Hand-over after the visit to the loader builder

They build front loaders for farm tractors and want the machine-side half of a quick coupler that joins two hydraulic lines to a tool in one go. Drivers now connect hoses one by one, mix them up and drop the ends in the mud. They expect 5,000 a year.

The tool side exists and stays as it is. Its plate is 100 mm wide, with a 15 mm roller, 8 mm long, on each side. It has two size 10 flat-face male couplings, 48 mm apart in a row square to our mounting panel. Their noses need a 19.8 mm bore and seal on a 13 mm diameter. Two guide pins need 10 mm holes, 80 mm apart, 48.5 mm from the row's middle toward the panel. The rollers sit at the row's middle, 12 mm above our coupling face when home. The plate must be drawn in at least 12 mm.

Our half bolts to an upright panel with four M8 screws on 115 x 31 mm, starting 9 mm under its top edge. Hoses come from below, to 9/16-18 UNF female ports to ISO 11926-1. The hoses need room to bend, so the ports must start within 85 mm of the coupling face. One fitter holds the unit up while starting the screws, so keep it under 4 kg.

The relief valve is set at 210 bar, and nothing may burst at four times that. Flow is up to 40 l/min a line, at -25 to +100 C. The driver must close it by hand with 70 bar trapped in both lines, using under 200 N. It must not open by itself, and he must see that it is shut. A gloved thumb must be able to free it.

It lives outdoors in mud, rain and frost. The faces must be covered whenever no tool is on, without the driver having to remember.

Factory cost should stay under 85 euros. We are a hydraulic coupling maker: tooling must pay back within two years' output, and one fitter assembles at a bench.

# The design

**What two live lines do to the joint**

The relief valve opens at 210 bar, but a loader's pressure peaks run above that, so I size for 250. The male's seal closes on 13 mm, an area of 133 mm2: 133 x 25 = 3.3 kN, and with 0.1 kN from the valve springs each line pushes the halves apart with 3.4 kN. Two rollers share two lines, so each side of the coupler also holds 3.4 kN. With 70 bar trapped, the driver closes against 2 x (0.93 + 0.095) = 2.05 kN.

**Keeping the oil out of the block**

The lines could run through a solid block. At 97 x 118 x 41.5 mm that is 0.48 litres: 3.7 kg in steel, which leaves almost nothing of the 4 kg. In aluminium bar it is 1.3 kg, but every pocket would be milled 5,000 times a year, and the cost target rules that out.

I keep the oil in two steel cartridges and make the block a dry pressure die casting in A380. Pores in it cannot leak oil, and two years' output of 10,000 spreads the die's cost. The process asks for even walls, here about 3.3 mm, with 1 degree of draft outside and 1.6 in the main cells. Ribs tie the cartridge seats to each other and to the front and rear walls. Slots cored over the pivot bosses keep those walls even and leave 5 mm of metal above each pivot. Seats and threads are machined, and the block is powder coated with the fits masked.

**Drawing the plate in, and letting go of the load**

Two screws would pull 12 mm in eight turns of 1.5 mm pitch each, and would tilt the plate unless turned in step. A lever with a plain claw is quicker. For 200 N at 188 mm the claw may sit at most 18 mm from the pivot, and at 250 bar the lines would then turn the lever with up to 6.8 kN x 18 mm = 122 N m, all of it on the latch.

So the lever carries two cam plates with open slots, 15.5 mm wide for the 15 mm rollers. The slot draws the roller 14.6 mm in over 90 degrees. Its last 6 degrees are concentric with the pivot at 30 mm radius, where pressure gives no torque. The steepest part rises 11.4 mm per radian: 2.05 kN x 11.4 / 188 = 124 N at the grip.

The plates are laser cut from 6.35 mm 16MnCr5, which can be welded and also case-hardened at the hook. Beside the slot's end the plate is 37.5 mm wide, and the roller pulls 26.5 mm from the middle of that width: 3,400 x 26.5 / 1,490 = 60 MPa of bending, and 14 of tension. A 22 mm crossbar of S355 is welded between them and keeps both cams in step. Its spigots are 13.9 and 12.9 mm, so the plates cannot be swapped. The lever is zinc plated after welding, and a TPU grip is moulded on.

**Pivots that hold 3.4 kN in a soft casting**

Each plate turns on a 10 mm shoulder screw of 42CrMo4, in a bought PTFE-lined bush at 3,400 / (10 x 6.2) = 55 MPa. The shoulder sits 20.5 mm deep in the casting, about two diameters, so that it tilts little in its play. Stainless wear plates, bonded into the sides, take the rubbing of the bush flanges.

The lever must not drop when let go. A detent holds in one place only; friction holds everywhere. A bought disc spring presses the far plate to the block, for an estimated drag of 1.8 N m against 1.2 N m of lever weight. The near plate floats by 0.8 mm either way, which takes up the weld tolerance.

**A latch that shows it has caught**

A sprung 8 mm pin in the block rides on the near plate and snaps 4 mm into a housing screwed into that plate. It throws a red button 4.4 mm out, so the button stands proud only when the pin is in. Pressing the button pushes the pin clear. If someone pulls the locked grip with 250 N, the pin carries 250 x 188 / 21.5 = 2.2 kN, or 44 MPa in shear.

**Two valves with one flat face**

In each cartridge a fixed stem stands in a sliding sleeve, with a face ring round both. Shut, they are flush and can be wiped. The nose pushes the ring back 6.5 mm before the ring meets the sleeve's collar, so the male's seal is round the sleeve before oil flows. The passage round the stem is 67 mm2 and narrows to about 60 at the sleeve's rear end: 40 l/min runs there at about 11 m/s.

The stem's seal lies bare in the oil stream when open, so it is hard polyurethane with a lip swaged over it. The sleeve is hardened 420 stainless, ground. Adapter, body, guide, support and ring are turned from bar, and the plated fits have room for the zinc. The port starts right under the stem support, which keeps the cartridge short.

**Mud and water**

A loose cap would be forgotten. A moulded PA6-GF30 lid, shut by two torsion springs on a stainless pin, closes itself. Preloaded by 65 degrees, the springs give about 146 N mm together. The face ring has no wiper, so water gets in; cross holes and a gallery lead it out under the block. The lock pin's bore has its own drain.

**Order of assembly**

The fitter builds each cartridge at the bench and leak-tests it before it goes into the block. Wear plates are bonded in, then cartridges, lock spring, pin and bush follow. The lid goes on with its springs, and the hinge pin is driven through. The finished lever is set over the block with the lock pin held in. Shims, disc spring and pivot screws follow, with the far shim picked for the drag. The button unit and the label come last.

**Check against the brief**

- Tool plate, panel and ports: met. The cam plates stand 101.8 mm apart for the 100 mm plate, the rollers come home 30 - 18 = 12 mm above the coupling face, and the screws sit on 115 x 31 mm. Swung back, the arms clear the panel's top edge by about 4 mm. Full thread reaches 14 mm from the port's seal face, where the standard asks for 12.7, though only about 11.5 mm of it lies beyond the seal cone.
- Draw of 12 mm: met, 14.6 mm.
- Ports within 85 mm: met, 74 mm.
- Under 4 kg: met, 3.35 kg specified.
- 210 bar and four times that: to be tested. At 840 bar the sleeve has about 405 MPa and the stem's thread relief 580 MPa. The casting round the pivots is the weak spot: at 1,000 bar I estimate 285 MPa against a strength of 320. The pivot screw's thread relief also has little fatigue margin, so it needs an impulse test.
- 40 l/min: the passage is sized for it; pressure loss to be tested.
- -25 to +100 C: seals and lid to be tested.
- Mud, rain and frost: the drains are drawn, but it isn't shown that water left behind the face ring can freeze without jamming it, or how long the zinc lasts. Both need a test, frost and salt spray, before release.
- Under 200 N at 70 bar: met by calculation, 134 N with the lever's drag; roller and seal friction may bring it to about 160 N. At 250 bar it would take over 420 N, so full pressure must be relieved first.
- Stays shut and shows it: met, by the dwell, pin and button.
- Gloved thumb: met, 10 to 22 N. The low end is light, and a knock could push the pin clear. The lever would stay where it is, since pressure can't turn it in the dwell and its drag of 1.8 N m exceeds the 1.2 of its weight, and the pin would spring back in. Opening it also takes a lift at the grip, 1,800 / 188 = 10 N, while the button is held in.
- Faces covered: met against dirt. The lid is no seal and may warp by about 0.5 mm.
- 85 euros, and tooling paid back in two years: not costed. The die-cast block, laser-cut plates, bar-turned cartridges and bought bushes serve the first. For the second, the block's die and the moulds for lid and grip must be priced and spread over 10,000 units.
- Two trade-offs for the fitter: the cam plates stand in front of the mounting screws, which need a ball-end key held at a slant. And the shut lever hangs about 210 mm below the coupling face, so the hoses must run down behind its grip.

design.py (build123d, millimetres) builds the pieces and their assembly, and ends with product, the parts list, where each made piece names the folder of its shop programs. Its other words: bodies: what moves as one, the first standing still; joins: how the copies of a body hold; joints: a tree, each at 0 in the pose drawn; holds_by: the pair that keeps a setting, or hand, or load; stops: copies that meet at the end of a range; followers: pushed along until they touch; springs: their two ends; order: each copy with the way it comes from, and how far; show: about six seconds of the product at work; stands: false if it is held, hung or bolted down; mounted: what a wall, door or bench holds; part_of: the larger machine; in_place: wound, tied or threaded where it sits; yearly: how many are made in a year; spec: the ratings, loads, sizes and flows of such a product. Part 1 of 2:

FILE: design.py
"""Fixed half of a two-line hydraulic multi-coupler: DN10 (3/8 inch), 250 bar, 40 l/min."""
from math import asin, atan2, copysign, cos, degrees, hypot, radians, sin, tan

from build123d import *


# Block: a die casting, open underneath, powder coated. Origin on the pivot axis, x toward the front, z along the couplings.
# Its outside has these sizes at the flange's top, and the hollows have theirs at the flange's bottom.
BLOCK_W, FRONT = 97, 51.5
FACE, UNDERSIDE = 18, -23.5
FLANGE_W, FLANGE_BACK, FLANGE_FRONT = 133, -80, -67
FLANGE_TOP, FLANGE_BOTTOM = 21, -29.5
FLANGE_MID = (FLANGE_TOP + FLANGE_BOTTOM) / 2
CORNER_R, ROOT_R, EDGE_R = 1.5, 1.8, 1
DRAFT = 1
PAD_IN, PAD_CUT = 50, 0.3  # the pads' inner edges, and what the rear slide takes off the drafted ears to leave them square
TOP_RAMP, BOTTOM_RAMP, RAMP_R = (-59.5, -56.5), (-36, -15), 20  # where the flange's height runs out
WALL, DECK, CELL_DRAFT, PIN_DRAFT, CELL_R, COVE_R = 3.3, 3.5, 1.6, 2, 2.5, 1.2
EAR_POCKET, EAR_DEPTH, EAR_DRAFT = (11, 14), 10, 3  # cores each ear out from behind, between its holes
BOLTS_Y, BOLTS_Z = 115, 31
BOLT_D, BOLT_HEAD_D, BOLT_HEAD_DEPTH = 8.5, 14, 8.6  # sinks an ISO 4762 M8 head clear of the lever; a ball-end key reaches it past the plate
LINES, SEAT_D, SEAT_CORE_D, SEAT_BOSS_D = (-24, 24), 27.5, 31, 39.5  # the two cartridges
SPOT_D, SPOT_Z = 43, UNDERSIDE + 0.5  # the faces that their hexagons bear on
MOUNT_THREAD, MOUNT_PITCH, MOUNT_TAP_DEPTH, MOUNT_DRILL_DEPTH = 33, 1.5, 16.5, 19.5
GUIDE_HOLES, GUIDE_HOLE_D, GUIDE_BOSS = [(-48.5, -40), (-48.5, 40)], 10, 8.5  # off centre, so that the mobile plate fits one way only
TIE, TIES_Y = 2.5, 15  # webs from the cartridges' bosses to the rear and front walls, and two ties between them
PIVOT_BOSS_W, LOCK_BOSS_W, BOSS_UNDER = 15, 18, -10  # they run from the sides to the ties, and their flanks go on down to the rim as ribs
CLEFT_AT, CLEFT_L, CLEFT_W, CLEFT_H = (10.5, -30.7, BOSS_UNDER - 2), 27, 6.4, 26  # parts the near pivot's boss from the lock's
# A cored slot over each of these bosses keeps its walls even: width, height, level, depth. The pivots pull up against the metal under theirs
PIVOT_LOFT, LOCK_LOFT = (10, 6, 13, 31), (LOCK_BOSS_W - 2 * WALL, 7, 11.5, 31)
LABEL_W, LABEL_H, LABEL_R, LABEL_T = 74, 38, 1, 0.2

# Pivots: shoulder screws, set at 8 N m with thread lock, on which the plates turn in flanged bushes
HEAD_D, HEAD_H, SOCKET_AF, SOCKET_DEPTH = 16, 5.5, 5, 3.5
SHIM_D, SHIM_T = 16, 1.5
# A stainless wear plate, bonded in a channel in each side, is what the bush's flange runs on. Its lower end stands out under the block's edge
WEAR_W, WEAR_BOTTOM, WEAR_R = 24, -25, 1.5
WEAR_TOP, WEAR_T, WEAR_PLAY, WEAR_HOLE = 16.5, 1.52, 0.3, 11  # the hole clears the pivot screw
SIDE = BLOCK_W / 2 + 1  # the wear plates' faces, from which the depths of pivots and lock count
CHANNEL_Y = SIDE - WEAR_T
PIVOT_D, PIVOT_PLAY, PIVOT_SEAT = 10, 0.06, 22  # a deep seat takes the bending, and lets the shoulder tilt little in its play
BEARING_D, BEARING_L, BEARING_FLANGE_D, BEARING_FLANGE_T, BEARING_TIGHT = 12, 7, 18, 1, 0.06  # a wrapped ISO 3547 flanged bush, with its bore as fitted
LEVER_ZINC = 0.015
PIVOT_HOLE, HOLE_MOUTH = BEARING_D + 2 * LEVER_ZINC, 13.2  # ground so that the bush's seat is H7 once plated
PIVOT_THREAD, PIVOT_PITCH, PIVOT_THREAD_L = 8, 1.25, 15
PIVOT_DEPTH = SIDE - TIES_Y + WALL  # tapped right through the tie
RELIEF_R, SCREW_RELIEF_R = 0.5, 1  # in the corners of the thread reliefs that carry load: the stem's, and the pivot screw's, which also bends
# A disc spring presses the far plate to the block with about 1450 N. Its drag of 1.8 N m holds the lever, whose weight gives 1.2 at most
DISC_D, DISC_BORE, DISC_T, DISC_FREE, DISC_FITTED = 28, 10.2, 1.25, 2.05, 1.6

# Lever. The near plate floats, so that the welded fork may be FORK_PLAY wider or narrower.
PLATE_T = 6.35
FORK_PLAY = 0.8
FAR_IN = SIDE + BEARING_FLANGE_T
NEAR_IN, LEVER_Y = FAR_IN + FORK_PLAY, -FORK_PLAY / 2
PLATE_IN = (NEAR_IN + FAR_IN) / 2
PLATE_OUT = PLATE_IN + PLATE_T
HEAD_Y = FAR_IN + PLATE_T + DISC_FITTED + SHIM_T
LOBE_R, BROW_R, BROW_ANGLE = 62.5, 44, -30
HOOK_ANGLE, HOOK_TIP_R, MOUTH_R = -135, 1, 47
HEEL, HEEL_R, NOTCH, NOTCH_R = (-28, -25.5), 5, 3, 6
ARM_ANGLE, ARM_TAPER, ARM_END_R = 12.5, 4.5, 11.5
ARM_UNDER, ARM_OVER = 117, 116  # lengths of the arm's two edges
SLOT_W, SLOT_R, SLOT_END = 15.5, 30, -39  # for the mobile plate's 15 mm rollers
DWELL, RAMP, CAM_R, CAM_SWEEP = 6, 7.5, 38, 105
DRAW = 14.6  # the cam's rise, from the hook's tip to the dwell
SWING = 270 + SLOT_END  # brings the slot's end straight over the pivot
BAR_D, SPIGOT_PLAY, WELD_BEVEL = 22, 0.1, 2.5
LOCK_SPIGOT_D, CAM_SPIGOT_D = 14, 13  # unlike, so that the plates can't be mixed up
GRIP_L, GRIP_WALL, GRIP_D, GRIP_EDGE, GRIP_BLEND = 66, 2, 26.5, 1.8, 3

# Lock. A light spring keeps the button in, and the lock pin throws it out when it catches.
# Heights of the button's pieces count outward from the plate's inner face. All three threads are set with thread lock.
LOCK_R, LOCK_ANGLE = 21.5, SWING - 360
LOCK_ENTRY, BUTTON_STROKE = 4, 4.6
HOUSING_AF, HOUSING_TOP = 19, PLATE_T + 18
DOME_D, DOME_H, DOME_RIM, DOME_Z = 30, 7, 1, HOUSING_TOP
HOUSING_THREAD, FINE_PITCH = 14, 1
HOUSING_BORE, HOUSING_WEB, HOUSING_MOUTH = 8.6, (15, 17), 13
HUB_D, HUB_Z, HUB_TAP_DEPTH, HUB_DRILL_DEPTH = 12.7, DOME_Z - 7, 10.3, 11.6
ROD_D, ROD_COLLAR_D, ROD_HEAD_D, ROD_TIP, ROD_HEAD_TOP = 6, 7, 8.3, -0.4, 2.6  # the tip pushes the pin just clear of the plate
ROD_THREAD, ROD_PITCH, ROD_THREAD_L = 5, 0.8, 9
ROD_SOCKET = (3, 2.2)  # a key holds the rod while the button is screwed on
BUSH_THREAD, BUSH_L, BUSH_TAP_DEPTH, BUSH_DRILL_DEPTH = 12, 12, 13.6, 15.5
BUSH_HEAD_D, BUSH_HEAD_L, BUSH_SLOT = 14, 4, (2, 1.5)  # a forked driver takes it out
LOCK_BORE, LOCK_DEPTH, LOCK_DRAIN_Y = 9.8, 32, -28
PIN_D, PIN_TAIL_D, PIN_COLLAR_D, PIN_COLLAR, PIN_SPARE = 8, 6, 9.5, 3, 1.5
PIN_NOSE, PIN_L = NEAR_IN - SIDE + BUSH_L + LOCK_ENTRY, NEAR_IN - SIDE + LOCK_DEPTH - PIN_SPARE

# Lid. Origin in the coupling face, over the hinge axis.
LID_L, LID_W, LID_CORNER, LID_EDGE = 113, 97, 8, 3
NECK_W, SHOULDER, SHOULDER_R, NECK_R = 83, 8, 5, 1.5
TAIL, TAIL_H, TAIL_R = 10.5, 5, 4
LID_SLOPE, CROWN, CROWN_R, CROWN_BLEND = 11, (36.5, 11.7), 620, 40
PANEL_X, PANEL_W, PANEL_DEPTH = (35.5, 95.5), 69, 0.7
TAB_X, TAB_W, TAB_UNDER, TAB_R = (105.5, 120), (43, 22), 4, 2
LID_WALL, NECK_WALL, PARTITION, LID_DRAFT, LID_COVE = 2.5, 3.5, 1.2, 2, 0.8
RIB_T, RIBS_X, RIBS_Y = 1.1, (23.5, 63.5, 103.5), (-15, 15)  # they shut each coupling in a cell, and the long ones seat the springs
HINGE_X, HINGE_DROP = -63.5, 3  # the pin lies 1.5 diameters under the top of the block's cheeks
HINGE_D, KNURL_D, KNURL_L = 4, 3.84, 7.8  # one pin, knurled at its leading end, which a punch drives out again
HINGE_Z, HINGE_HOLES, HINGE_PLAY, KNUCKLE_R = FACE - HINGE_DROP, (HINGE_D + 0.1, KNURL_D - 0.04), 0.3, 5.5
BAY_W, BAY_WALL = 85, 6.5  # between the cheeks, for the lid's tail, and from the hinge to the block's rear wall
BAY_FRONT, SKIRT_H = HINGE_X + BAY_WALL + (FLANGE_TOP - HINGE_Z) * tan(radians(DRAFT)), HINGE_DROP + KNUCKLE_R
COIL_WIRE, COIL_R, COIL_PITCH, COIL_TURNS = 1.2, 3.1, 1.3, 15
COIL_Y, LEG, COIL_PRELOAD = 36.6, 7.5, 65


def swing_to(wall, arm, offset):
    """The angle through which an arm, parallel to a wall and offset toward it from the axis, turns until its tip meets it."""
    return degrees(asin(wall / hypot(arm, offset)) - atan2(offset, arm))


LID_OPEN = round(90 - DRAFT + swing_to(BAY_WALL, TAIL - SKIRT_H * tan(radians(LID_DRAFT)), KNUCKLE_R), 1)  # the tail's skirt meets the block's rear wall
ROOF_OVER_PIN = (TAIL_H + HINGE_DROP) * cos(radians(LID_SLOPE)) + TAIL * sin(radians(LID_SLOPE)) - LID_WALL
LEG_SPLAY = swing_to(ROOF_OVER_PIN - COIL_WIRE / 2, LEG, COIL_R) - LID_SLOPE
COIL_WRAP = round(360 * COIL_TURNS + 90 + DRAFT - LEG_SPLAY - swing_to(BAY_WALL - COIL_WIRE / 2, LEG, COIL_R), 1)

# Flat-face cartridge, with heights from the coupling face. Stem and body are set with thread lock, the adapter at 70 N m
NOSE_D, SLEEVE_D, SLEEVE_BORE = 19.8, 13, 10.5  # for the nose of a size 10 (3/8 inch) flat-face male; 67 mm2 are open round the stem
SLIDE_PLAY, VALVE_STROKE = 0.04, 15
BODY_D, BODY_BORE, BODY_LIP, BODY_END = 27, 22.5, -8, -41
BODY_NECK_D, BODY_THREAD_Z = 25.6, (-28.5, -35.5)
RING_LIP, RING_SEAT, RING_END = -1.5, -10.5, -18
RING_POCKET, PILOT_D = 16.8, 18.6
COLLAR_D, COLLAR_Z, SLEEVE_END = 16.4, (-8, -9.5), -40.5
SLEEVE_STROKE = VALVE_STROKE - (RING_LIP - COLLAR_Z[0])
STEM_HEAD_D, STEM_CONE, STEM_NECK = 11.5, (-0.3, -1.5), (-5.4, -8)
STEM_D, STEM_FOOT_D, STEM_THREAD, STEM_PITCH = 5, 8, 6, 0.75
STEM_SOCKET = (3, 2)
GUIDE_TOP, GUIDE_SEAT, PLATING = RING_END - VALVE_STROKE, -39, 0.02
GUIDE_FLANGE_D, GUIDE_FLANGE_T, JOINT_D, FUNNEL_D = 25.5, 2, 21, 17.2
SUPPORT_D, SUPPORT_TOP, SUPPORT_END, SUPPORT_EDGE = JOINT_D - 0.1, -52, -58.5, 0.4
FLOW_HOLES, FLOW_D, FLOW_PCD = 6, 4, 13
ADAPTER_TOP, ADAPTER_FLOOR, HEX_AF, HEX_Z = -27, -45.5, 36, (SPOT_Z - FACE, SUPPORT_END)
# Water, and oil from a worn seal, run through the body at the springs' floor, round its neck, and out of the hexagon under the block
DRAIN_D, GALLERY_D, OUTLET_Z = 3, 28, ADAPTER_FLOOR + 1.2
VENTS_Z = (-24, GUIDE_SEAT + 1)  # the upper pair drains the block's seat, and takes a hook spanner
PORT_BOSS_D, PORT_Z = 26, SUPPORT_END - 15.5
PORT_THREAD, PORT_PITCH, PORT_DRILL = 14.29, 1.411, 12.9  # 9/16-18 UNF, the SAE -6 port for 3/8 inch hose
PORT_MOUTH, PORT_CONE, PORT_ANGLE = 15.7, 2.5, 12  # O-ring boss port to ISO 11926-1 (SAE J1926-1): seal face 25, depth 15.5, full thread 12.7 from the face or more
CORD, GLAND_DEPTH, GLAND_W, BACKUP_T = 1.5, 1.2, 2.15, 1  # 20% squeeze
GUIDE_GROOVE_Z, JOINT_GROOVE_Z = -38, -49.75
# The stem's seal lies bare in the oil stream: it is hard polyurethane, and a lip swaged over it leaves a mouth narrower than its cord
STEM_CORD, STEM_GROOVE_D, STEM_GROOVE_Z, LIP_MOUTH, LIP_TIP = 1.6, 7.8, (-2, -4.3), 1.35, 0.15  # 15% squeeze
SEALS = {"Stem seal": (7.5, STEM_CORD, "TPU", 90), "Sleeve seal": (13, CORD, "rubber NBR", 70), "Joint seal": (18, CORD, "rubber NBR", 90)}  # bore, cord, compound, Shore A

# Coil springs: wire, outside diameter, active coils, free length, fitted length
SLEEVE_SPRING = (1.5, COLLAR_D, 5, 38, COLLAR_Z[1] - GUIDE_TOP)
RING_SPRING = (1.5, 21.9, 4, 41, RING_SEAT - GUIDE_SEAT)
LOCK_SPRING = (1, 9, 7, 22.5, PIN_L + PIN_SPARE - PIN_NOSE - PIN_COLLAR)
BUTTON_SPRING = (0.5, 8.3, 4, 20, HOUSING_WEB[0] - ROD_HEAD_TOP)


def polar(r, angle):
    return Vector(r * cos(radians(angle)), r * sin(radians(angle)))


def chamfered(d, z, c, inward):
    """Two points of a turned outline, from an end face onto diameter d. c is negative in a bore."""
    return [(d - 2 * c, z), (d, z + inward * abs(c))]


def turned(outside, inside=()):
    """A solid of revolution about Z, from (diameter, z) points that both run the same way."""
    inside = inside or [(0, outside[0][1]), (0, outside[-1][1])]
    with BuildPart() as body:
        with BuildSketch(Plane.XZ):
            with BuildLine():
                Polyline([(d / 2, z) for d, z in [*outside, *inside[::-1]]], close=True)
            make_face()
        revolve(axis=Axis.Z)
    return body.part


def ring(outer, inner, z, length):
    return turned([(outer, z), (outer, z + length)], [(inner, z), (inner, z + length)])


def round_relief(outer, d, z, length, r=RELIEF_R):
    """The room of a thread relief with rounded corners."""
    with BuildPart() as relief:
        add(ring(outer, d, z, length))
        fillet(relief.edges().filter_by(GeomType.CIRCLE).sort_by(SortBy.RADIUS)[:2], r)
    return relief.part


def drilled(d, depth, thread=0, thread_depth=0):
    """A blind hole down from z = 0, with the drill's point and its thread."""
    mouth = [(thread, 0), (thread, -thread_depth), (d, -thread_depth)] if thread else [(d, 0)]
    with BuildPart() as hole:
        with BuildSketch(Plane.XZ):
            with BuildLine():
                Polyline([(w / 2, z) for w, z in [(0, 0), *mouth, (d, -depth), (0, -depth - d / 2 / tan(radians(70)))]], close=True)
            make_face()
        revolve(axis=Axis.Z)
    return hole.part


def key_socket(af, depth):
    """A hexagon socket down from z = 0, broached in a drilled hole."""
    pilot = drilled(af, depth)
    with BuildPart() as socket:
        with BuildSketch():
            RegularPolygon(af / 2, 6, major_radius=False)
        extrude(amount=-depth)
        add(pilot)
    return socket.part


def rounded_plan(half):
    """An outline about X, from the (x, y, radius) corners of one half."""
    with BuildSketch() as plan:
        Polygon(*[(x, y) for x, y, _ in half], *[(x, -y) for x, y, _ in half[::-1]], align=None)
        for x, y, r in half:
            fillet([plan.vertices().sort_by_distance((x, way * y))[0] for way in (-1, 1)], r)
    return plan.sketch


BLOCK_PLAN = [(FRONT, BLOCK_W / 2, CORNER_R), (FLANGE_FRONT, BLOCK_W / 2, ROOT_R), (FLANGE_FRONT, FLANGE_W / 2, CORNER_R), (FLANGE_BACK - PAD_CUT, FLANGE_W / 2, CORNER_R),
              (FLANGE_BACK - PAD_CUT, PAD_IN, CORNER_R), (HINGE_X - HINGE_D / 4, BAY_W / 2, CORNER_R), (BAY_FRONT, BAY_W / 2, ROOT_R)]
SPREAD = (FLANGE_TOP - FLANGE_BOTTOM) * tan(radians(DRAFT))
ROOM_PLAN = [(x, BLOCK_W / 2 + SPREAD - WALL, CELL_R) for x in (FRONT + SPREAD - WALL, BAY_FRONT - SPREAD + WALL)]
SIDES = [Plane((0, way * SIDE, 0), x_dir=(1, 0, 0), z_dir=(0, way, 0)) for way in (-1, 1)]


def below(ramp, heights, r, reach=130):
    """All that lies under two levels and the ramp between them."""
    corners = list(zip(ramp, heights))
    with BuildPart() as room:
        with BuildSketch(Plane.XZ) as side:
            Polygon((reach, -reach), (reach, heights[1]), *corners[::-1], (-reach, heights[0]), (-reach, -reach), align=None)
            fillet([side.vertices().sort_by_distance(corner)[0] for corner in corners], r)
        extrude(amount=reach, both=True)
    return room.part


def below_block():
    return below(BOTTOM_RAMP, (FLANGE_BOTTOM, UNDERSIDE), RAMP_R)


def block_outside():
    """The body, with two cheeks at its rear that carry the ears."""
    plan, top, bottom = rounded_plan(BLOCK_PLAN), below(TOP_RAMP, (FLANGE_TOP, FACE), CORNER_R), below_block()
    with BuildPart() as body:
        with BuildSketch(Plane.XY.offset(FLANGE_BOTTOM)):
            add(plan)
            offset(amount=SPREAD)
        extrude(amount=FLANGE_TOP - FLANGE_BOTTOM, taper=DRAFT)
        add(top, mode=Mode.INTERSECT)
        upper = body.faces().filter_by(lambda f: f.normal_at().Z > 0.5).edges()
        fillet([e for e in upper if upper.count(e) == 1], EDGE_R)
        add(bottom, mode=Mode.SUBTRACT)
        split(bisect_by=Plane.YZ.offset(FLANGE_BACK))  # the ears' pads have no draft
    return body.part


def corners(sketch):
    """The vertices at which an outline kinks."""
    ends = [(edge @ t, edge % t) for edge in sketch.edges() for t in (0, 1)]
    ways = lambda v: [way for place, way in ends if (place - v.center()).length < 1e-4]
    return sketch.vertices().filter_by(lambda v: ways(v)[0].cross(ways(v)[1]).length > 0.01)


def cell_plan(cross_bosses):
    room = rounded_plan(ROOM_PLAN)
    with BuildSketch() as plan:
        add(room)
        for x, outward in zip(LINES, (Align.MAX, Align.MIN)):
            with Locations((x, 0)):
                Circle(SEAT_BOSS_D / 2, mode=Mode.SUBTRACT)
                Rectangle(SEAT_BOSS_D, TIE, align=(outward, Align.CENTER), mode=Mode.SUBTRACT)
        with Locations((0, -TIES_Y), (0, TIES_Y)):
            Rectangle(LINES[1] - LINES[0], TIE, mode=Mode.SUBTRACT)
        with Locations(*[(x - GUIDE_BOSS, y + copysign(GUIDE_BOSS, y)) for x, y in GUIDE_HOLES]):
            RectangleRounded(4 * GUIDE_BOSS, 4 * GUIDE_BOSS, GUIDE_BOSS, mode=Mode.SUBTRACT)
        for y, width, outward in ((TIES_Y, PIVOT_BOSS_W, Align.MIN), (-TIES_Y, LOCK_R + (PIVOT_BOSS_W + LOCK_BOSS_W) / 2, Align.MAX)):
            for x, w in [(0, width)] if cross_bosses else [(0, TIE), (width - TIE, TIE)]:  # the boss, or the ribs under it
                with Locations((x - PIVOT_BOSS_W / 2, y)):
                    Rectangle(w, SIDE, align=(Align.MIN, outward), mode=Mode.SUBTRACT)
        fillet(corners(plan), CELL_R)
    return plan.sketch


def core(outline, depth, angle):
    """The hollow that a core leaves, up from an outline at z = 0: drafted, and coved at its floor."""
    with BuildPart() as hollow:
        extrude(outline, depth)
        draft(hollow.faces().filter_by(Plane.XY, reverse=True), Plane.XY, angle)
        fillet(hollow.edges().group_by(Axis.Z)[-1], COVE_R)
    return hollow.part


def block_hollow():
    """Cells on three levels: up to the ends of the upright bosses, to the bosses of pivots and lock, and to the deck."""
    levels = [(rounded_plan(ROOM_PLAN).faces(), UNDERSIDE), (cell_plan(False).faces().filter_by(lambda f: abs(f.center().Y) > TIES_Y), BOSS_UNDER), (cell_plan(True).faces(), FACE - DECK)]
    cells = [Pos(0, 0, FLANGE_BOTTOM) * core(face, top - FLANGE_BOTTOM, CELL_DRAFT) for faces, top in levels for face in faces]
    cleft, seat = core(SlotOverall(CLEFT_L, CLEFT_W, rotation=90), CLEFT_H, PIN_DRAFT), core(Circle(SEAT_CORE_D / 2), FACE - DECK - UNDERSIDE, CELL_DRAFT)
    with BuildPart() as hollow:
        add(cells[0].fuse(*cells[1:], tol=1e-4))
        with Locations(CLEFT_AT):
            add(cleft)
        with Locations(*[(x, 0, UNDERSIDE) for x in LINES]):
            add(seat)
    return hollow.part


def ear_pockets():
    pocket = core(RectangleRounded(*EAR_POCKET, CELL_R), EAR_DEPTH, EAR_DRAFT)
    return [Plane.YZ.offset(FLANGE_BACK) * Pos(way * BOLTS_Y / 2, FLANGE_MID) * pocket for way in (-1, 1)]


def lofts(way):
    slots = [(0, *PIVOT_LOFT), (LOCK_R, *LOCK_LOFT)] if way < 0 else [(0, *PIVOT_LOFT)]
    return [Location((x, way * SIDE, z), (way * 90, 0, 0)) * core(SlotOverall(w, h), depth, PIN_DRAFT) for x, w, h, z, depth in slots]

def make_block():
    outside, hollows = block_outside(), [block_hollow(), *ear_pockets(), *lofts(-1), *lofts(1)]
    with BuildPart() as block:
        add(outside)
        add(hollows, mode=Mode.SUBTRACT)
        with Locations(Plane.YZ.offset(FLANGE_FRONT) * Pos(0, FLANGE_MID)):
            with GridLocations(BOLTS_Y, BOLTS_Z, 2, 2):
                CounterBoreHole(BOLT_D / 2, BOLT_HEAD_D / 2, BOLT_HEAD_DEPTH)
        with Locations(*[Location((x, 0, SPOT_Z), (180, 0, 0)) for x in LINES]):
            CounterBoreHole(SEAT_D / 2, (MOUNT_THREAD - MOUNT_PITCH) / 2, MOUNT_DRILL_DEPTH)
            Hole(MOUNT_THREAD / 2, MOUNT_TAP_DEPTH)
            Cylinder(SPOT_D / 2, 1, align=(Align.CENTER, Align.CENTER, Align.MIN), mode=Mode.SUBTRACT)
        with Locations(*[(x, y, FACE) for x, y in GUIDE_HOLES]):
            Hole(GUIDE_HOLE_D / 2)
        with Locations(*SIDES):
            Box(WEAR_W + WEAR_PLAY, BLOCK_W, 2 * WEAR_T, mode=Mode.SUBTRACT)
            CounterBoreHole(PIVOT_THREAD / 2, PIVOT_D / 2, PIVOT_SEAT, PIVOT_DEPTH)
        for way, side, d in zip((-1, 1), SIDES, HINGE_HOLES):
            with Locations(side * Pos(HINGE_X, -way * HINGE_Z)):
                Hole(d / 2, SIDE - BAY_W / 2 + 1)
        with Locations(SIDES[0] * Pos(LOCK_R, 0)):
            CounterBoreHole(LOCK_BORE / 2, (BUSH_THREAD - FINE_PITCH) / 2, BUSH_DRILL_DEPTH, LOCK_DEPTH)
            CounterBoreHole(BUSH_THREAD / 2, BUSH_HEAD_D / 2, BUSH_HEAD_L, BUSH_TAP_DEPTH)
        with Locations((LOCK_R, LOCK_DRAIN_Y, BOSS_UNDER / 2)):  # keeps the lock's bore dry
            Cylinder(DRAIN_D / 2, 1 - BOSS_UNDER, mode=Mode.SUBTRACT)
    return block.part


def make_wear_plate():
    with BuildPart() as wear:
        with BuildSketch():
            with Locations((0, (WEAR_TOP + WEAR_BOTTOM) / 2)):
                RectangleRounded(WEAR_W, WEAR_TOP - WEAR_BOTTOM, WEAR_R)
            Circle(WEAR_HOLE / 2, mode=Mode.SUBTRACT)
        extrude(amount=WEAR_T)
    return wear.part


def make_label():
    with BuildPart() as label:
        with BuildSketch():
            RectangleRounded(LABEL_W, LABEL_H, LABEL_R)
        extrude(amount=LABEL_T)
    return label.part


# The arm's lower edge lies on the flange's rounded corner.
REST = Vector(FLANGE_FRONT - EDGE_R * tan(radians(45 - DRAFT / 2)), FLANGE_TOP - EDGE_R) + polar(EDGE_R, 90 - ARM_ANGLE - ARM_TAPER)
BAR_AT = REST + polar(ARM_UNDER, 180 - ARM_ANGLE - ARM_TAPER) + polar(ARM_END_R, 90 - ARM_ANGLE - ARM_TAPER)
LOCK_AT = polar(LOCK_R, LOCK_ANGLE)


def roller_path():
    """From the slot's end outward: a dwell, in which pressure can't turn the lever, a ramp, and an eccentric arc."""
    ramp_angle = SLOT_END - DWELL
    ramp = polar(SLOT_R, ramp_angle), polar(SLOT_R, ramp_angle) + polar(RAMP, ramp_angle - 90)
    with BuildLine() as path:
        CenterArc((0, 0), SLOT_R, SLOT_END, -DWELL)
        Line(*ramp)
        CenterArc(ramp[1] - polar(CAM_R, ramp_angle), CAM_R, ramp_angle, -CAM_SWEEP)
    return path.wire()


def plate_outline(slot_w=SLOT_W):
    over, under = (BAR_AT + polar(ARM_END_R, way * (90 + ARM_TAPER) - ARM_ANGLE) for way in (1, -1))
    kink, notch = over + polar(ARM_OVER, ARM_TAPER - ARM_ANGLE), REST + polar(NOTCH, -ARM_ANGLE - ARM_TAPER)
    brow = polar(LOBE_R - BROW_R, BROW_ANGLE)
    reach = kink - brow
    brow_end = Vector(1, 0).get_angle(reach) - 90 + degrees(asin(BROW_R / reach.length))
    slot = Face(roller_path().offset_2d(slot_w / 2))
    with BuildSketch() as outline:
        with BuildLine():
            CenterArc((0, 0), LOBE_R, HOOK_ANGLE, BROW_ANGLE - HOOK_ANGLE)
            CenterArc(brow, BROW_R, BROW_ANGLE, brow_end - BROW_ANGLE)
            Polyline(brow + polar(BROW_R, brow_end), kink, over)
            ThreePointArc(over, BAR_AT + polar(ARM_END_R, 180 - ARM_ANGLE), under)
            Polyline(under, notch, HEEL, polar(MOUTH_R, HOOK_ANGLE), polar(LOBE_R, HOOK_ANGLE))
        make_face()
        add(slot, mode=Mode.SUBTRACT)
        for corner, r in ((notch, NOTCH_R), (HEEL, HEEL_R), (polar(LOBE_R, HOOK_ANGLE), HOOK_TIP_R), (polar(MOUTH_R, HOOK_ANGLE), HOOK_TIP_R)):
            fillet(outline.vertices().sort_by_distance(corner)[0], r)
    return outline.sketch


def plate(spigot_d, inner_face, lock_thread=0):
    outline = plate_outline()
    with BuildPart() as blank:
        extrude(outline, PLATE_T)
        with Locations(inner_face):
            CounterSinkHole(PIVOT_HOLE / 2, HOLE_MOUTH / 2, counter_sink_angle=90)
        with Locations(BAR_AT):
            Hole(spigot_d / 2)
        if lock_thread:
            with Locations(LOCK_AT):
                Hole(lock_thread / 2)
    return blank.part


def make_cam_plate():
    return plate(CAM_SPIGOT_D, Pos(0, 0, PLATE_T))


def make_lock_plate():
    return plate(LOCK_SPIGOT_D, Rot(180, 0, 0), HOUSING_THREAD)


def bar_end(spigot_d, way):
    d = spigot_d - SPIGOT_PLAY
    return [*chamfered(d, way * PLATE_OUT, WELD_BEVEL, -way), (d, way * PLATE_IN), (BAR_D, way * PLATE_IN)]


def make_crossbar():
    return turned(bar_end(LOCK_SPIGOT_D, 1) + bar_end(CAM_SPIGOT_D, -1)[::-1])


GRIP_AT = Location((BAR_AT.X, LEVER_Y, BAR_AT.Y), (0, ARM_ANGLE, 0))
PLATES_AT = [Location((0, LEVER_Y + y, 0), (90, 0, 0)) for y in (-PLATE_IN, PLATE_OUT)]
CROSSBAR_AT = Location((BAR_AT.X, LEVER_Y, BAR_AT.Y), (90, 0, 0))


def lever_core():
    """The lever in the grip's coordinates, with the spigots' holes welded shut."""
    outline = plate_outline()
    with BuildPart() as core:
        for place in PLATES_AT:
            extrude(GRIP_AT.inverse() * place * outline, PLATE_T)
        Cylinder(BAR_D / 2, 2 * PLATE_IN, rotation=(90, 0, 0))
    return core.part


def make_grip():
    core, r = lever_core(), ARM_END_R + GRIP_WALL
    start = polar(r, 90 + ARM_TAPER)
    end = Vector(GRIP_L, start.Y + (GRIP_L - start.X) * tan(radians(ARM_TAPER)))
    with BuildPart() as grip:
        with BuildSketch(Plane.XZ.offset(PLATE_IN - GRIP_WALL)):
            with BuildLine():
                ThreePointArc(start, (-r, 0), (start.X, -start.Y))
                Polyline(start, end, (end.X, -end.Y), (start.X, -start.Y))
            make_face()
        extrude(amount=PLATE_T + 2 * GRIP_WALL)
        fillet(grip.edges().filter_by(lambda e: e.center().X < GRIP_L - 1).filter_by(Axis.Y, reverse=True), GRIP_EDGE)
        chamfer(grip.faces().sort_by(Axis.X)[-1].edges(), 0.8)
        mirror(about=Plane.XZ)
        Cylinder(GRIP_D / 2, 2 * PLATE_IN, rotation=(90, 0, 0))
        fillet(grip.edges(Select.NEW), GRIP_BLEND)
        add(core, mode=Mode.SUBTRACT)
    return grip.part


SHOULDER_L = HEAD_Y - SIDE + PIVOT_SEAT
SCREW_SHANK = [*chamfered(PIVOT_THREAD, -SHOULDER_L - PIVOT_THREAD_L, 0.9, 1), (PIVOT_THREAD, -SHOULDER_L),
               *chamfered(PIVOT_D - PIVOT_PLAY, -SHOULDER_L, 0.2, 1), (PIVOT_D - PIVOT_PLAY, 0), *chamfered(HEAD_D, 0, 0.3, 1)]
SCREW_HEAD = chamfered(HEAD_D, HEAD_H, 0.8, -1)
SCREW_RELIEF = (6, -SHOULDER_L - 3, 3)  # diameter, lower z, width


def make_pivot_screw():
    blank, relief, socket = turned(SCREW_SHANK + SCREW_HEAD[::-1]), round_relief(PIVOT_D, *SCREW_RELIEF, SCREW_RELIEF_R), key_socket(SOCKET_AF, SOCKET_DEPTH)
    with BuildPart() as screw:
        add(blank)
        add([relief, Pos(0, 0, HEAD_H) * socket], mode=Mode.SUBTRACT)
    return screw.part


def hexagon_end(af, z, inward):
    """The 30 degree chamfer on a hexagon's corners."""
    return [(af - 0.5, z), (1.2 * af, z + inward * (0.1 * af + 0.25) * tan(radians(30)))]


def from_hexagon(af, shape):
    with BuildPart() as piece:
        with BuildSketch():
            RegularPolygon(af / 2, 6, major_radius=False)
        extrude(amount=100, both=True)
        add(shape, mode=Mode.INTERSECT)
    return piece.part


HOUSING_SPIGOT = [*chamfered(HOUSING_THREAD, 0.1, 0.7, 1), (HOUSING_THREAD, PLATE_T), *hexagon_end(HOUSING_AF, PLATE_T, 1)]
HOUSING_RELIEF = (12.6, PLATE_T - 1.5, 1.5)
HOUSING_CATCH = [*chamfered(HOUSING_BORE, 0.1, -0.3, 1), (HOUSING_BORE, HOUSING_WEB[0]), (ROD_D + 0.2, HOUSING_WEB[0])]
HOUSING_CUP = [*chamfered(HOUSING_MOUTH, HOUSING_TOP, -0.3, -1), (HOUSING_MOUTH, HOUSING_WEB[1]), (ROD_D + 0.2, HOUSING_WEB[1])]


def make_button_housing():
    blank = from_hexagon(HOUSING_AF, turned(HOUSING_SPIGOT + hexagon_end(HOUSING_AF, HOUSING_TOP, -1)[::-1], HOUSING_CATCH + HOUSING_CUP[::-1]))
    relief = ring(HOUSING_THREAD + 1, *HOUSING_RELIEF)
    with BuildPart() as housing:
        add(blank)
        add(relief, mode=Mode.SUBTRACT)
    return housing.part


ROD_STOP = HOUSING_WEB[0] - BUTTON_STROKE
ROD_SHANK = [*chamfered(ROD_THREAD, HUB_Z + ROD_THREAD_L, 0.5, -1), (ROD_THREAD, HUB_Z), (ROD_D, HUB_Z), (ROD_D, ROD_STOP),
             (ROD_COLLAR_D, ROD_STOP), (ROD_COLLAR_D, ROD_HEAD_TOP), (ROD_HEAD_D, ROD_HEAD_TOP)]
ROD_HEAD = chamfered(ROD_HEAD_D, ROD_TIP, 0.8, 1)
ROD_RELIEF = (3.95, HUB_Z, 1.5)


def make_push_rod():
    blank, relief, socket = turned(ROD_SHANK + ROD_HEAD[::-1]), ring(ROD_D, *ROD_RELIEF), key_socket(*ROD_SOCKET)
    with BuildPart() as rod:
        add(blank)
        add([relief, Location((0, 0, ROD_TIP), (180, 0, 0)) * socket], mode=Mode.SUBTRACT)
    return rod.part


BUTTON_HUB = [*chamfered(HUB_D, HUB_Z, 0.4, 1), (HUB_D, DOME_Z), *chamfered(DOME_D, DOME_Z, 0.3, 1), (DOME_D, DOME_Z + DOME_RIM)]
DOME_R = ((DOME_D / 2) ** 2 + (DOME_H - DOME_RIM) ** 2) / (2 * (DOME_H - DOME_RIM))


def make_button():
    thread = drilled(ROD_THREAD - ROD_PITCH, HUB_DRILL_DEPTH, ROD_THREAD, HUB_TAP_DEPTH)
    with BuildPart() as button:
        with BuildSketch(Plane.XZ):
            with BuildLine():
                Polyline((0, DOME_Z + DOME_H), (0, HUB_Z), *[(d / 2, z) for d, z in BUTTON_HUB])
                RadiusArc((0, DOME_Z + DOME_H), (DOME_D / 2, DOME_Z + DOME_RIM), DOME_R)
            make_face()
        revolve(axis=Axis.Z)
        add(Location((0, 0, HUB_Z), (180, 0, 0)) * thread, mode=Mode.SUBTRACT)
    return button.part


def pin_front(stock=0.0):
    return [*chamfered(PIN_D - SLIDE_PLAY + stock, 0, 0.5, -1), (PIN_D - SLIDE_PLAY + stock, -PIN_NOSE), (PIN_COLLAR_D, -PIN_NOSE)]


PIN_BACK = [*chamfered(PIN_TAIL_D, -PIN_L, 0.5, 1), *chamfered(PIN_TAIL_D, -PIN_NOSE - PIN_COLLAR, -0.5, -1)[::-1], *chamfered(PIN_COLLAR_D, -PIN_NOSE - PIN_COLLAR, 0.3, 1)]


def make_lock_pin():
    return turned(pin_front() + PIN_BACK[::-1])


BUSH_OUT = [*chamfered(BUSH_THREAD, -BUSH_L, 0.7, 1), (BUSH_THREAD, -BUSH_HEAD_L), *chamfered(BUSH_HEAD_D - 0.08, -BUSH_HEAD_L, 0.2, 1), (BUSH_HEAD_D - 0.08, 0)]
BUSH_IN = [*chamfered(PIN_D + 0.05, -BUSH_L, -0.3, 1), (PIN_D + 0.05, 0)]
BUSH_RELIEF = (10.6, -BUSH_HEAD_L - 1.5, 1.5)


def make_lock_bush():
    blank, relief = turned(BUSH_OUT, BUSH_IN), ring(BUSH_HEAD_D, *BUSH_RELIEF)
    with BuildPart() as bush:
        add(blank)
        add(relief, mode=Mode.SUBTRACT)
        Box(BUSH_HEAD_D + 1, *BUSH_SLOT, align=(Align.CENTER, Align.CENTER, Align.MAX), mode=Mode.SUBTRACT)
    return bush.part


def crown_height(x):
    return CROWN[1] - CROWN_R + (CROWN_R ** 2 - (x - CROWN[0]) ** 2) ** 0.5


def lid_roof(inset=0.0):
    """All that lies under the lid's top: a slope up from the tail, blended into a long crown."""
    front = TAB_X[1] + 1
    foot = Vector(-TAIL, TAIL_H - inset / cos(radians(LID_SLOPE))) - polar(2, LID_SLOPE)
    with BuildPart() as roof:
        with BuildSketch(Plane.XZ) as side:
            with Locations((CROWN[0], CROWN[1] - CROWN_R)):
                Circle(CROWN_R - inset)
            Polygon((foot.X, 0), (front, 0), foot + polar((front - foot.X) / cos(radians(LID_SLOPE)), LID_SLOPE), foot, align=None, mode=Mode.INTERSECT)
            fillet(side.vertices().sort_by(Axis.Y)[-1], CROWN_BLEND - inset)
        extrude(amount=LID_W, both=True)
    return roof.part


LID_PLAN = [(LID_L, LID_W / 2, LID_CORNER), (SHOULDER, LID_W / 2, SHOULDER_R), (SHOULDER, NECK_W / 2, NECK_R), (-TAIL, NECK_W / 2, TAIL_R)]
COVER_ROOM = [(LID_L - LID_WALL, LID_W / 2 - LID_WALL, LID_CORNER - LID_WALL), (SHOULDER + LID_WALL, LID_W / 2 - LID_WALL, SHOULDER_R - LID_WALL)]
SPRING_ROOM = [(x, NECK_W / 2 - NECK_WALL, NECK_R) for x in (SHOULDER + LID_WALL - PARTITION, LID_WALL - TAIL)]


def lid_body(half=LID_PLAN, inset=0.0):
    """The lid as a solid, or with inset a room under it."""
    plan, roof = rounded_plan(half), lid_roof(inset)
    with BuildPart() as body:
        extrude(plan, CROWN[1] + 1, taper=LID_DRAFT)
        add(roof, mode=Mode.INTERSECT)
        top = body.faces().filter_by(lambda f: f.normal_at().Z > 0.5).edges()
        fillet([e for e in top if top.count(e) == 1], LID_COVE if inset else LID_EDGE)
    return body.part


def lid_rooms():
    """One over the couplings and one for the springs, with a wall between them that stands on the block."""
    return [lid_body(room, LID_WALL) for room in (COVER_ROOM, SPRING_ROOM)]


def lid_skirt():
    """The tail's walls go on down between the block's cheeks, as knuckles and as the stop of the open lid. So do the long ribs, behind the pin."""
    outside, inside = rounded_plan(LID_PLAN), rounded_plan(SPRING_ROOM)
    with BuildPart() as skirt:
        extrude(outside, -SKIRT_H - 1, taper=LID_DRAFT)
        extrude(inside, -SKIRT_H - 1, taper=-LID_DRAFT, mode=Mode.SUBTRACT)
        with BuildSketch(Plane.XZ) as side:
            with Locations((KNUCKLE_R, 0)):
                Rectangle(TAIL + 2 * KNUCKLE_R, SKIRT_H, align=Align.MAX)
            fillet(side.vertices().sort_by_distance((KNUCKLE_R, -SKIRT_H))[0], KNUCKLE_R)
        extrude(amount=LID_W, both=True, mode=Mode.INTERSECT)
        with BuildSketch():
            with Locations(*[(1 - TAIL, y) for y in RIBS_Y]):
                Rectangle(TAIL - 1 - HINGE_D / 2 - HINGE_PLAY, RIB_T, align=(Align.MIN, Align.CENTER))
        extrude(amount=-HINGE_DROP, taper=0.6)
    return skirt.part


def tab_plan():
    with BuildSketch() as plan:
        Polygon(*[(TAB_X[i], way * TAB_W[i] / 2) for i, way in ((0, -1), (1, -1), (1, 1), (0, 1))], align=None)
        fillet(plan.vertices().group_by(Axis.X)[-1], TAB_R)
    return plan.sketch


def make_lid():
    outside, rooms, skirt, roof, plan = lid_body(), lid_rooms(), lid_skirt(), lid_roof(), tab_plan()
    with BuildPart() as tab:
        extrude(Pos(0, 0, TAB_UNDER) * plan, CROWN[1] - TAB_UNDER, taper=LID_DRAFT)
        add(roof, mode=Mode.INTERSECT)
    with BuildPart() as hollow:
        add(rooms)
        for size, places in (((RIB_T, 2 * LID_W), [(x, 0) for x in RIBS_X]), ((2 * LID_L, RIB_T), [(LID_L / 2, y) for y in RIBS_Y])):
            for place in places:
                with BuildSketch():
                    with Locations(place):
                        Rectangle(*size)
                extrude(amount=CROWN[1], taper=-1, mode=Mode.SUBTRACT)
    with BuildPart() as lid:
        add([outside, tab.part, skirt])
        add(hollow.part, mode=Mode.SUBTRACT)
        with BuildSketch(Plane.XZ):  # sunk panel, which runs out toward the front
            with BuildLine():
                xs = PANEL_X[0], sum(PANEL_X) / 2, PANEL_X[1]
                floor = ThreePointArc(*[(x, crown_height(x) - PANEL_DEPTH * share) for x, share in zip(xs, (1, 0.7, -0.1))])
                Polyline(floor @ 1, (xs[2], CROWN[1] + 1), (xs[0] - 0.2, CROWN[1] + 1), floor @ 0)
            make_face()
        extrude(amount=PANEL_W / 2, both=True, mode=Mode.SUBTRACT)
        with Locations((0, 0, -HINGE_DROP)):
            Cylinder((HINGE_D + HINGE_PLAY) / 2, LID_W, rotation=(90, 0, 0), mode=Mode.SUBTRACT)
    return lid.part


def coil_path(hand):
    """The lid's leg, the coils and the block's leg. hand is 1 for the spring that winds toward +y, -1 for the other."""
    axis = Plane((0, 0, 0), x_dir=(sin(radians(LEG_SPLAY)), 0, cos(radians(LEG_SPLAY))), z_dir=(0, hand, 0))
    turns = COIL_WRAP / 360
    coil = axis * Edge.make_helix(COIL_PITCH, COIL_PITCH * turns, COIL_R, lefthand=hand < 0)
    cuts = [coil.trim(k / COIL_TURNS, (k + 1) / COIL_TURNS) for k in range(COIL_TURNS)]
    first, last = (Vector(way.X, 0, way.Z).normalized() * LEG for way in (coil % 0, coil % 1))
    return Wire([Edge.make_line(coil @ 0 - first, coil @ 0), *cuts, Edge.make_line(coil @ 1, coil @ 1 + last)])


def lid_spring(hand):
    path = coil_path(hand)
    with BuildPart() as spring:
        with BuildSketch(Plane(path @ 0, z_dir=path % 0)):
            Circle(COIL_WIRE / 2)
        sweep(path=path)
    return spring.part


def make_right_lid_spring():
    return lid_spring(1)


def make_left_lid_spring():
    return lid_spring(-1)

ADAPTER_FRONT = [*chamfered(MOUNT_THREAD, ADAPTER_TOP, 1, -1), (MOUNT_THREAD, HEX_Z[0]), *chamfered(1.2 * HEX_AF, HEX_Z[0], 2, -1)]
ADAPTER_BACK = [*chamfered(PORT_BOSS_D, PORT_Z, 0.5, 1), (PORT_BOSS_D, HEX_Z[1]), *hexagon_end(HEX_AF, HEX_Z[1], 1)]
ADAPTER_RELIEF, GALLERY = (30.8, HEX_Z[0], 3), (GALLERY_D, ADAPTER_FLOOR, BODY_THREAD_Z[1] - ADAPTER_FLOOR)
OUTLET_DEPTH = (HEX_AF - GALLERY_D) / 2 + 0.5
PORT_THROAT = PORT_MOUTH - 2 * PORT_CONE * tan(radians(PORT_ANGLE))


def adapter_socket(thread=BODY_D):
    return [(BODY_D + 0.6, ADAPTER_TOP), (thread, ADAPTER_TOP - (BODY_D + 0.6 - thread) / 2), (thread, ADAPTER_FLOOR), (JOINT_D + 1, ADAPTER_FLOOR),
            (JOINT_D, ADAPTER_FLOOR - 1.4), (JOINT_D, SUPPORT_END)]


def adapter_funnel(thread=PORT_THREAD):
    return [(FUNNEL_D, SUPPORT_END), (thread, SUPPORT_END - (FUNNEL_D - thread) / 2)]


def adapter_port(thread=PORT_THREAD):
    return [(PORT_MOUTH, PORT_Z), (PORT_THROAT, PORT_Z + PORT_CONE), (thread, PORT_Z + PORT_CONE + (PORT_THROAT - thread) / 2)]


def make_adapter():
    blank = from_hexagon(HEX_AF, turned(ADAPTER_FRONT + ADAPTER_BACK[::-1], adapter_socket() + adapter_funnel() + adapter_port()[::-1]))
    grooves = [ring(MOUNT_THREAD + 1, *ADAPTER_RELIEF), ring(GALLERY_D, BODY_D - 1, *GALLERY[1:])]
    outlet = drilled(DRAIN_D, OUTLET_DEPTH)
    with BuildPart() as adapter:
        add(blank)
        add(grooves, mode=Mode.SUBTRACT)
        with Locations(*[Location((0, way * HEX_AF / 2, OUTLET_Z), (-way * 90, 0, 0)) for way in (-1, 1)]):
            add(outlet, mode=Mode.SUBTRACT)
    return adapter.part


BODY_TOP = chamfered(BODY_D, 0, 0.3, -1)
BODY_BOTTOM = [(BODY_NECK_D, BODY_END), *chamfered(BODY_D, BODY_THREAD_Z[1], (BODY_D - BODY_NECK_D) / 2, 1)]
BODY_IN = [*chamfered(BODY_BORE, BODY_END, -0.3, 1), (BODY_BORE, BODY_LIP), *chamfered(NOSE_D, BODY_LIP, -0.3, 1)]
BODY_MOUTH = chamfered(NOSE_D, 0, -0.5, -1)
BODY_GROOVE = (BODY_NECK_D, BODY_THREAD_Z[0], 2)


def make_cartridge_body():
    blank, relief = turned(BODY_BOTTOM + BODY_TOP[::-1], BODY_IN + BODY_MOUTH[::-1]), ring(BODY_D + 1, *BODY_GROOVE)
    with BuildPart() as body:
        add(blank)
        add(relief, mode=Mode.SUBTRACT)
        with Locations(*[(0, 0, z) for z in VENTS_Z]):
            Cylinder(DRAIN_D / 2, BODY_D + 1, rotation=(90, 0, 0), mode=Mode.SUBTRACT)
    return body.part


GUIDE_BORE, GUIDE_SPIGOT = SLEEVE_D + PLATING, JOINT_D - SLIDE_PLAY - 2 * PLATING
GUIDE_FRONT = [*chamfered(PILOT_D, GUIDE_TOP, 0.3, -1), (PILOT_D, GUIDE_SEAT), (BODY_BORE - 0.2, GUIDE_SEAT), (BODY_BORE - 0.2, BODY_END), (GUIDE_FLANGE_D, BODY_END)]
GUIDE_BACK = [*chamfered(GUIDE_SPIGOT, SUPPORT_TOP, 0.4, 1), (GUIDE_SPIGOT, BODY_END - GUIDE_FLANGE_T), (GUIDE_FLANGE_D, BODY_END - GUIDE_FLANGE_T)]
GUIDE_FUNNEL, GUIDE_MOUTH = [(FUNNEL_D, SUPPORT_TOP), (GUIDE_BORE, SUPPORT_TOP + 2.5)], [(SLEEVE_D + 0.8, GUIDE_TOP), (GUIDE_BORE, GUIDE_TOP - 0.7)]
JOINT_GROOVE = (JOINT_D - 2 * GLAND_DEPTH, JOINT_GROOVE_Z, GLAND_W)
SLEEVE_GROOVE = (SLEEVE_D + 2 * GLAND_DEPTH - SLIDE_PLAY, GUIDE_GROOVE_Z, GLAND_W + BACKUP_T)


def make_sleeve_guide():
    blank = turned(GUIDE_FRONT + GUIDE_BACK[::-1], GUIDE_MOUTH + GUIDE_FUNNEL[::-1])
    grooves = [ring(JOINT_D, *JOINT_GROOVE), ring(SLEEVE_GROOVE[0], SLEEVE_BORE, *SLEEVE_GROOVE[1:])]
    with BuildPart() as guide:
        add(blank)
        add(grooves, mode=Mode.SUBTRACT)
    return guide.part


def make_stem_support():
    with BuildPart() as support:
        with BuildSketch(Plane.XY.offset(SUPPORT_END)):
            Circle(SUPPORT_D / 2)
        extrude(amount=SUPPORT_TOP - SUPPORT_END)
        chamfer(support.edges().filter_by(GeomType.CIRCLE), SUPPORT_EDGE)
        with Locations((0, 0, SUPPORT_TOP)):
            Hole(STEM_THREAD / 2)
            with PolarLocations(FLOW_PCD / 2, FLOW_HOLES):
                Hole(FLOW_D / 2)
    return support.part


STEM_LAND = SLEEVE_BORE - SLIDE_PLAY
STEM_TAIL = [*chamfered(STEM_THREAD, SUPPORT_END, 0.6, 1), (STEM_THREAD, SUPPORT_TOP), (STEM_FOOT_D, SUPPORT_TOP), (STEM_FOOT_D, SUPPORT_TOP + 0.8)]
STEM_WAIST = [(STEM_D, SUPPORT_TOP + 3.8), (STEM_D, STEM_NECK[1]), (STEM_LAND, STEM_NECK[0])]
STEM_HEAD = [(STEM_LAND, STEM_GROOVE_Z[0]), (STEM_LAND, STEM_CONE[1] - 0.05), (STEM_HEAD_D, STEM_CONE[0]), (STEM_HEAD_D, 0)]
STEM_GROOVE, STEM_RELIEF = (STEM_GROOVE_D, STEM_GROOVE_Z[1], STEM_GROOVE_Z[0] - STEM_GROOVE_Z[1]), (4.95, SUPPORT_TOP - 1.5, 1.5)
STEM_LIP = [(d, STEM_GROOVE_Z[0] - LIP_MOUTH) for d in (STEM_LAND, STEM_LAND - 2 * LIP_TIP)]
STEM_BEAD = [(11.7, z) for z in (STEM_NECK[0] + 0.4, STEM_GROOVE_Z[1])]  # as turned: the swaging die folds it into the lip


def make_stem(lip=STEM_LIP):
    groove = [(STEM_GROOVE_D, z) for z in STEM_GROOVE_Z[::-1]]
    blank, relief, socket = turned(STEM_TAIL + STEM_WAIST + lip + groove + STEM_HEAD), round_relief(STEM_FOOT_D, *STEM_RELIEF), key_socket(*STEM_SOCKET)
    with BuildPart() as stem:
        add(blank)
        add([relief, Location((0, 0, SUPPORT_END), (180, 0, 0)) * socket], mode=Mode.SUBTRACT)
    return stem.part


def sleeve_ends(stock=0.0):
    """The outside from each end up to the collar, and the bore from the seat down; stock is left on diameters for grinding."""
    d = SLEEVE_D - SLIDE_PLAY + stock
    return ([*chamfered(d, 0, 0.2, -1), (d, COLLAR_Z[0]), (COLLAR_D, COLLAR_Z[0])],
            [(d - 1, SLEEVE_END), (d, SLEEVE_END + 1), (d, COLLAR_Z[1]), (COLLAR_D, COLLAR_Z[1])],
            [(STEM_HEAD_D + 0.25 - stock, 0), (SLEEVE_BORE - stock, STEM_CONE[1]), (SLEEVE_BORE - stock, SLEEVE_END)])


def make_valve_sleeve():
    front, back, bore = sleeve_ends()
    return turned(front + back[::-1], bore)


RING_FRONT = [*chamfered(NOSE_D - 0.1, 0, 0.3, -1), (NOSE_D - 0.1, BODY_LIP), (BODY_BORE - 0.2, BODY_LIP)]
RING_BACK = [*chamfered(PILOT_D, RING_END, 0.2, 1), (PILOT_D, RING_SEAT), (BODY_BORE - 0.2, RING_SEAT)]
RING_IN = [(RING_POCKET, RING_END), (RING_POCKET, RING_LIP), *chamfered(SLEEVE_D + 0.1, RING_LIP, -0.2, 1), (SLEEVE_D + 0.1, 0)]


def make_face_ring():
    return turned(RING_BACK + RING_FRONT[::-1], RING_IN)


def coil_spring(wire, outer, coils, free, fitted):
    return ring(outer, outer - 2 * wire, 0, fitted)  # the room that the coils take


def make_sleeve_spring():
    return coil_spring(*SLEEVE_SPRING)


def make_ring_spring():
    return coil_spring(*RING_SPRING)


def make_lock_spring():
    return coil_spring(*LOCK_SPRING)


def make_button_spring():
    return coil_spring(*BUTTON_SPRING)


def make_o_ring(name):
    bore, cord = SEALS[name][:2]
    with BuildPart() as o_ring:
        Torus((bore + cord) / 2, cord / 2)
    return o_ring.part


def make_backup_ring():
    with BuildPart() as backup:
        add(ring(SLEEVE_GROOVE[0], SLEEVE_D - SLIDE_PLAY, 0, BACKUP_T))
        with Locations((SLEEVE_D / 2, 0, BACKUP_T / 2)):  # scarf cut
            Box(4, 6, 0.1, rotation=(30, 0, 0), mode=Mode.SUBTRACT)
    return backup.part


def make_shim():
    return ring(SHIM_D, PIVOT_D + 0.1, 0, SHIM_T)


def make_pivot_bush():
    d, end = BEARING_D + BEARING_TIGHT, BEARING_L - BEARING_FLANGE_T
    return turned([(BEARING_FLANGE_D, -BEARING_FLANGE_T), (BEARING_FLANGE_D, 0), (d, 0), *chamfered(d, end, 0.4, -1)[::-1]],
                  [*chamfered(PIVOT_D, -BEARING_FLANGE_T, -0.5, 1), *chamfered(PIVOT_D, end, -0.3, -1)[::-1]])


def make_disc_spring():
    """As fitted, pressed down from DISC_FREE."""
    return turned([(DISC_D, 0), (DISC_D, DISC_T)], [(DISC_BORE, DISC_FITTED - DISC_T), (DISC_BORE, DISC_FITTED)])


HINGE_END = BLOCK_W / 2
HINGE_PIN_TAIL = chamfered(HINGE_D, HINGE_END, 0.3, -1)
HINGE_PIN_NOSE = [*chamfered(KNURL_D, -HINGE_END, 0.8, 1), (KNURL_D, KNURL_L - HINGE_END - 0.2), (HINGE_D, KNURL_L - HINGE_END)]


def make_hinge_pin():
    return turned(HINGE_PIN_NOSE + HINGE_PIN_TAIL[::-1])


AXIS_Z = LOBE_R

if __name__ == "__main__":
    home = Pos(0, 0, AXIS_Z)
    outward = [home * Rot(90, 0, 0), home * Rot(-90, 0, 0)]  # near side, far side
    button_at = outward[0] * Pos(LOCK_AT.X, LOCK_AT.Y, NEAR_IN)
    lock_at = outward[0] * Pos(LOCK_R, 0)
    hinge_at = home * Pos(HINGE_X, 0, HINGE_Z)
    lines = [home * Pos(x, 0, FACE) for x in LINES]
    screw, shim, bush, wear = make_pivot_screw(), make_shim(), make_pivot_bush(), make_wear_plate()

    def in_lines(piece, z=0):
        return [line * Pos(0, 0, z) * piece for line in lines]
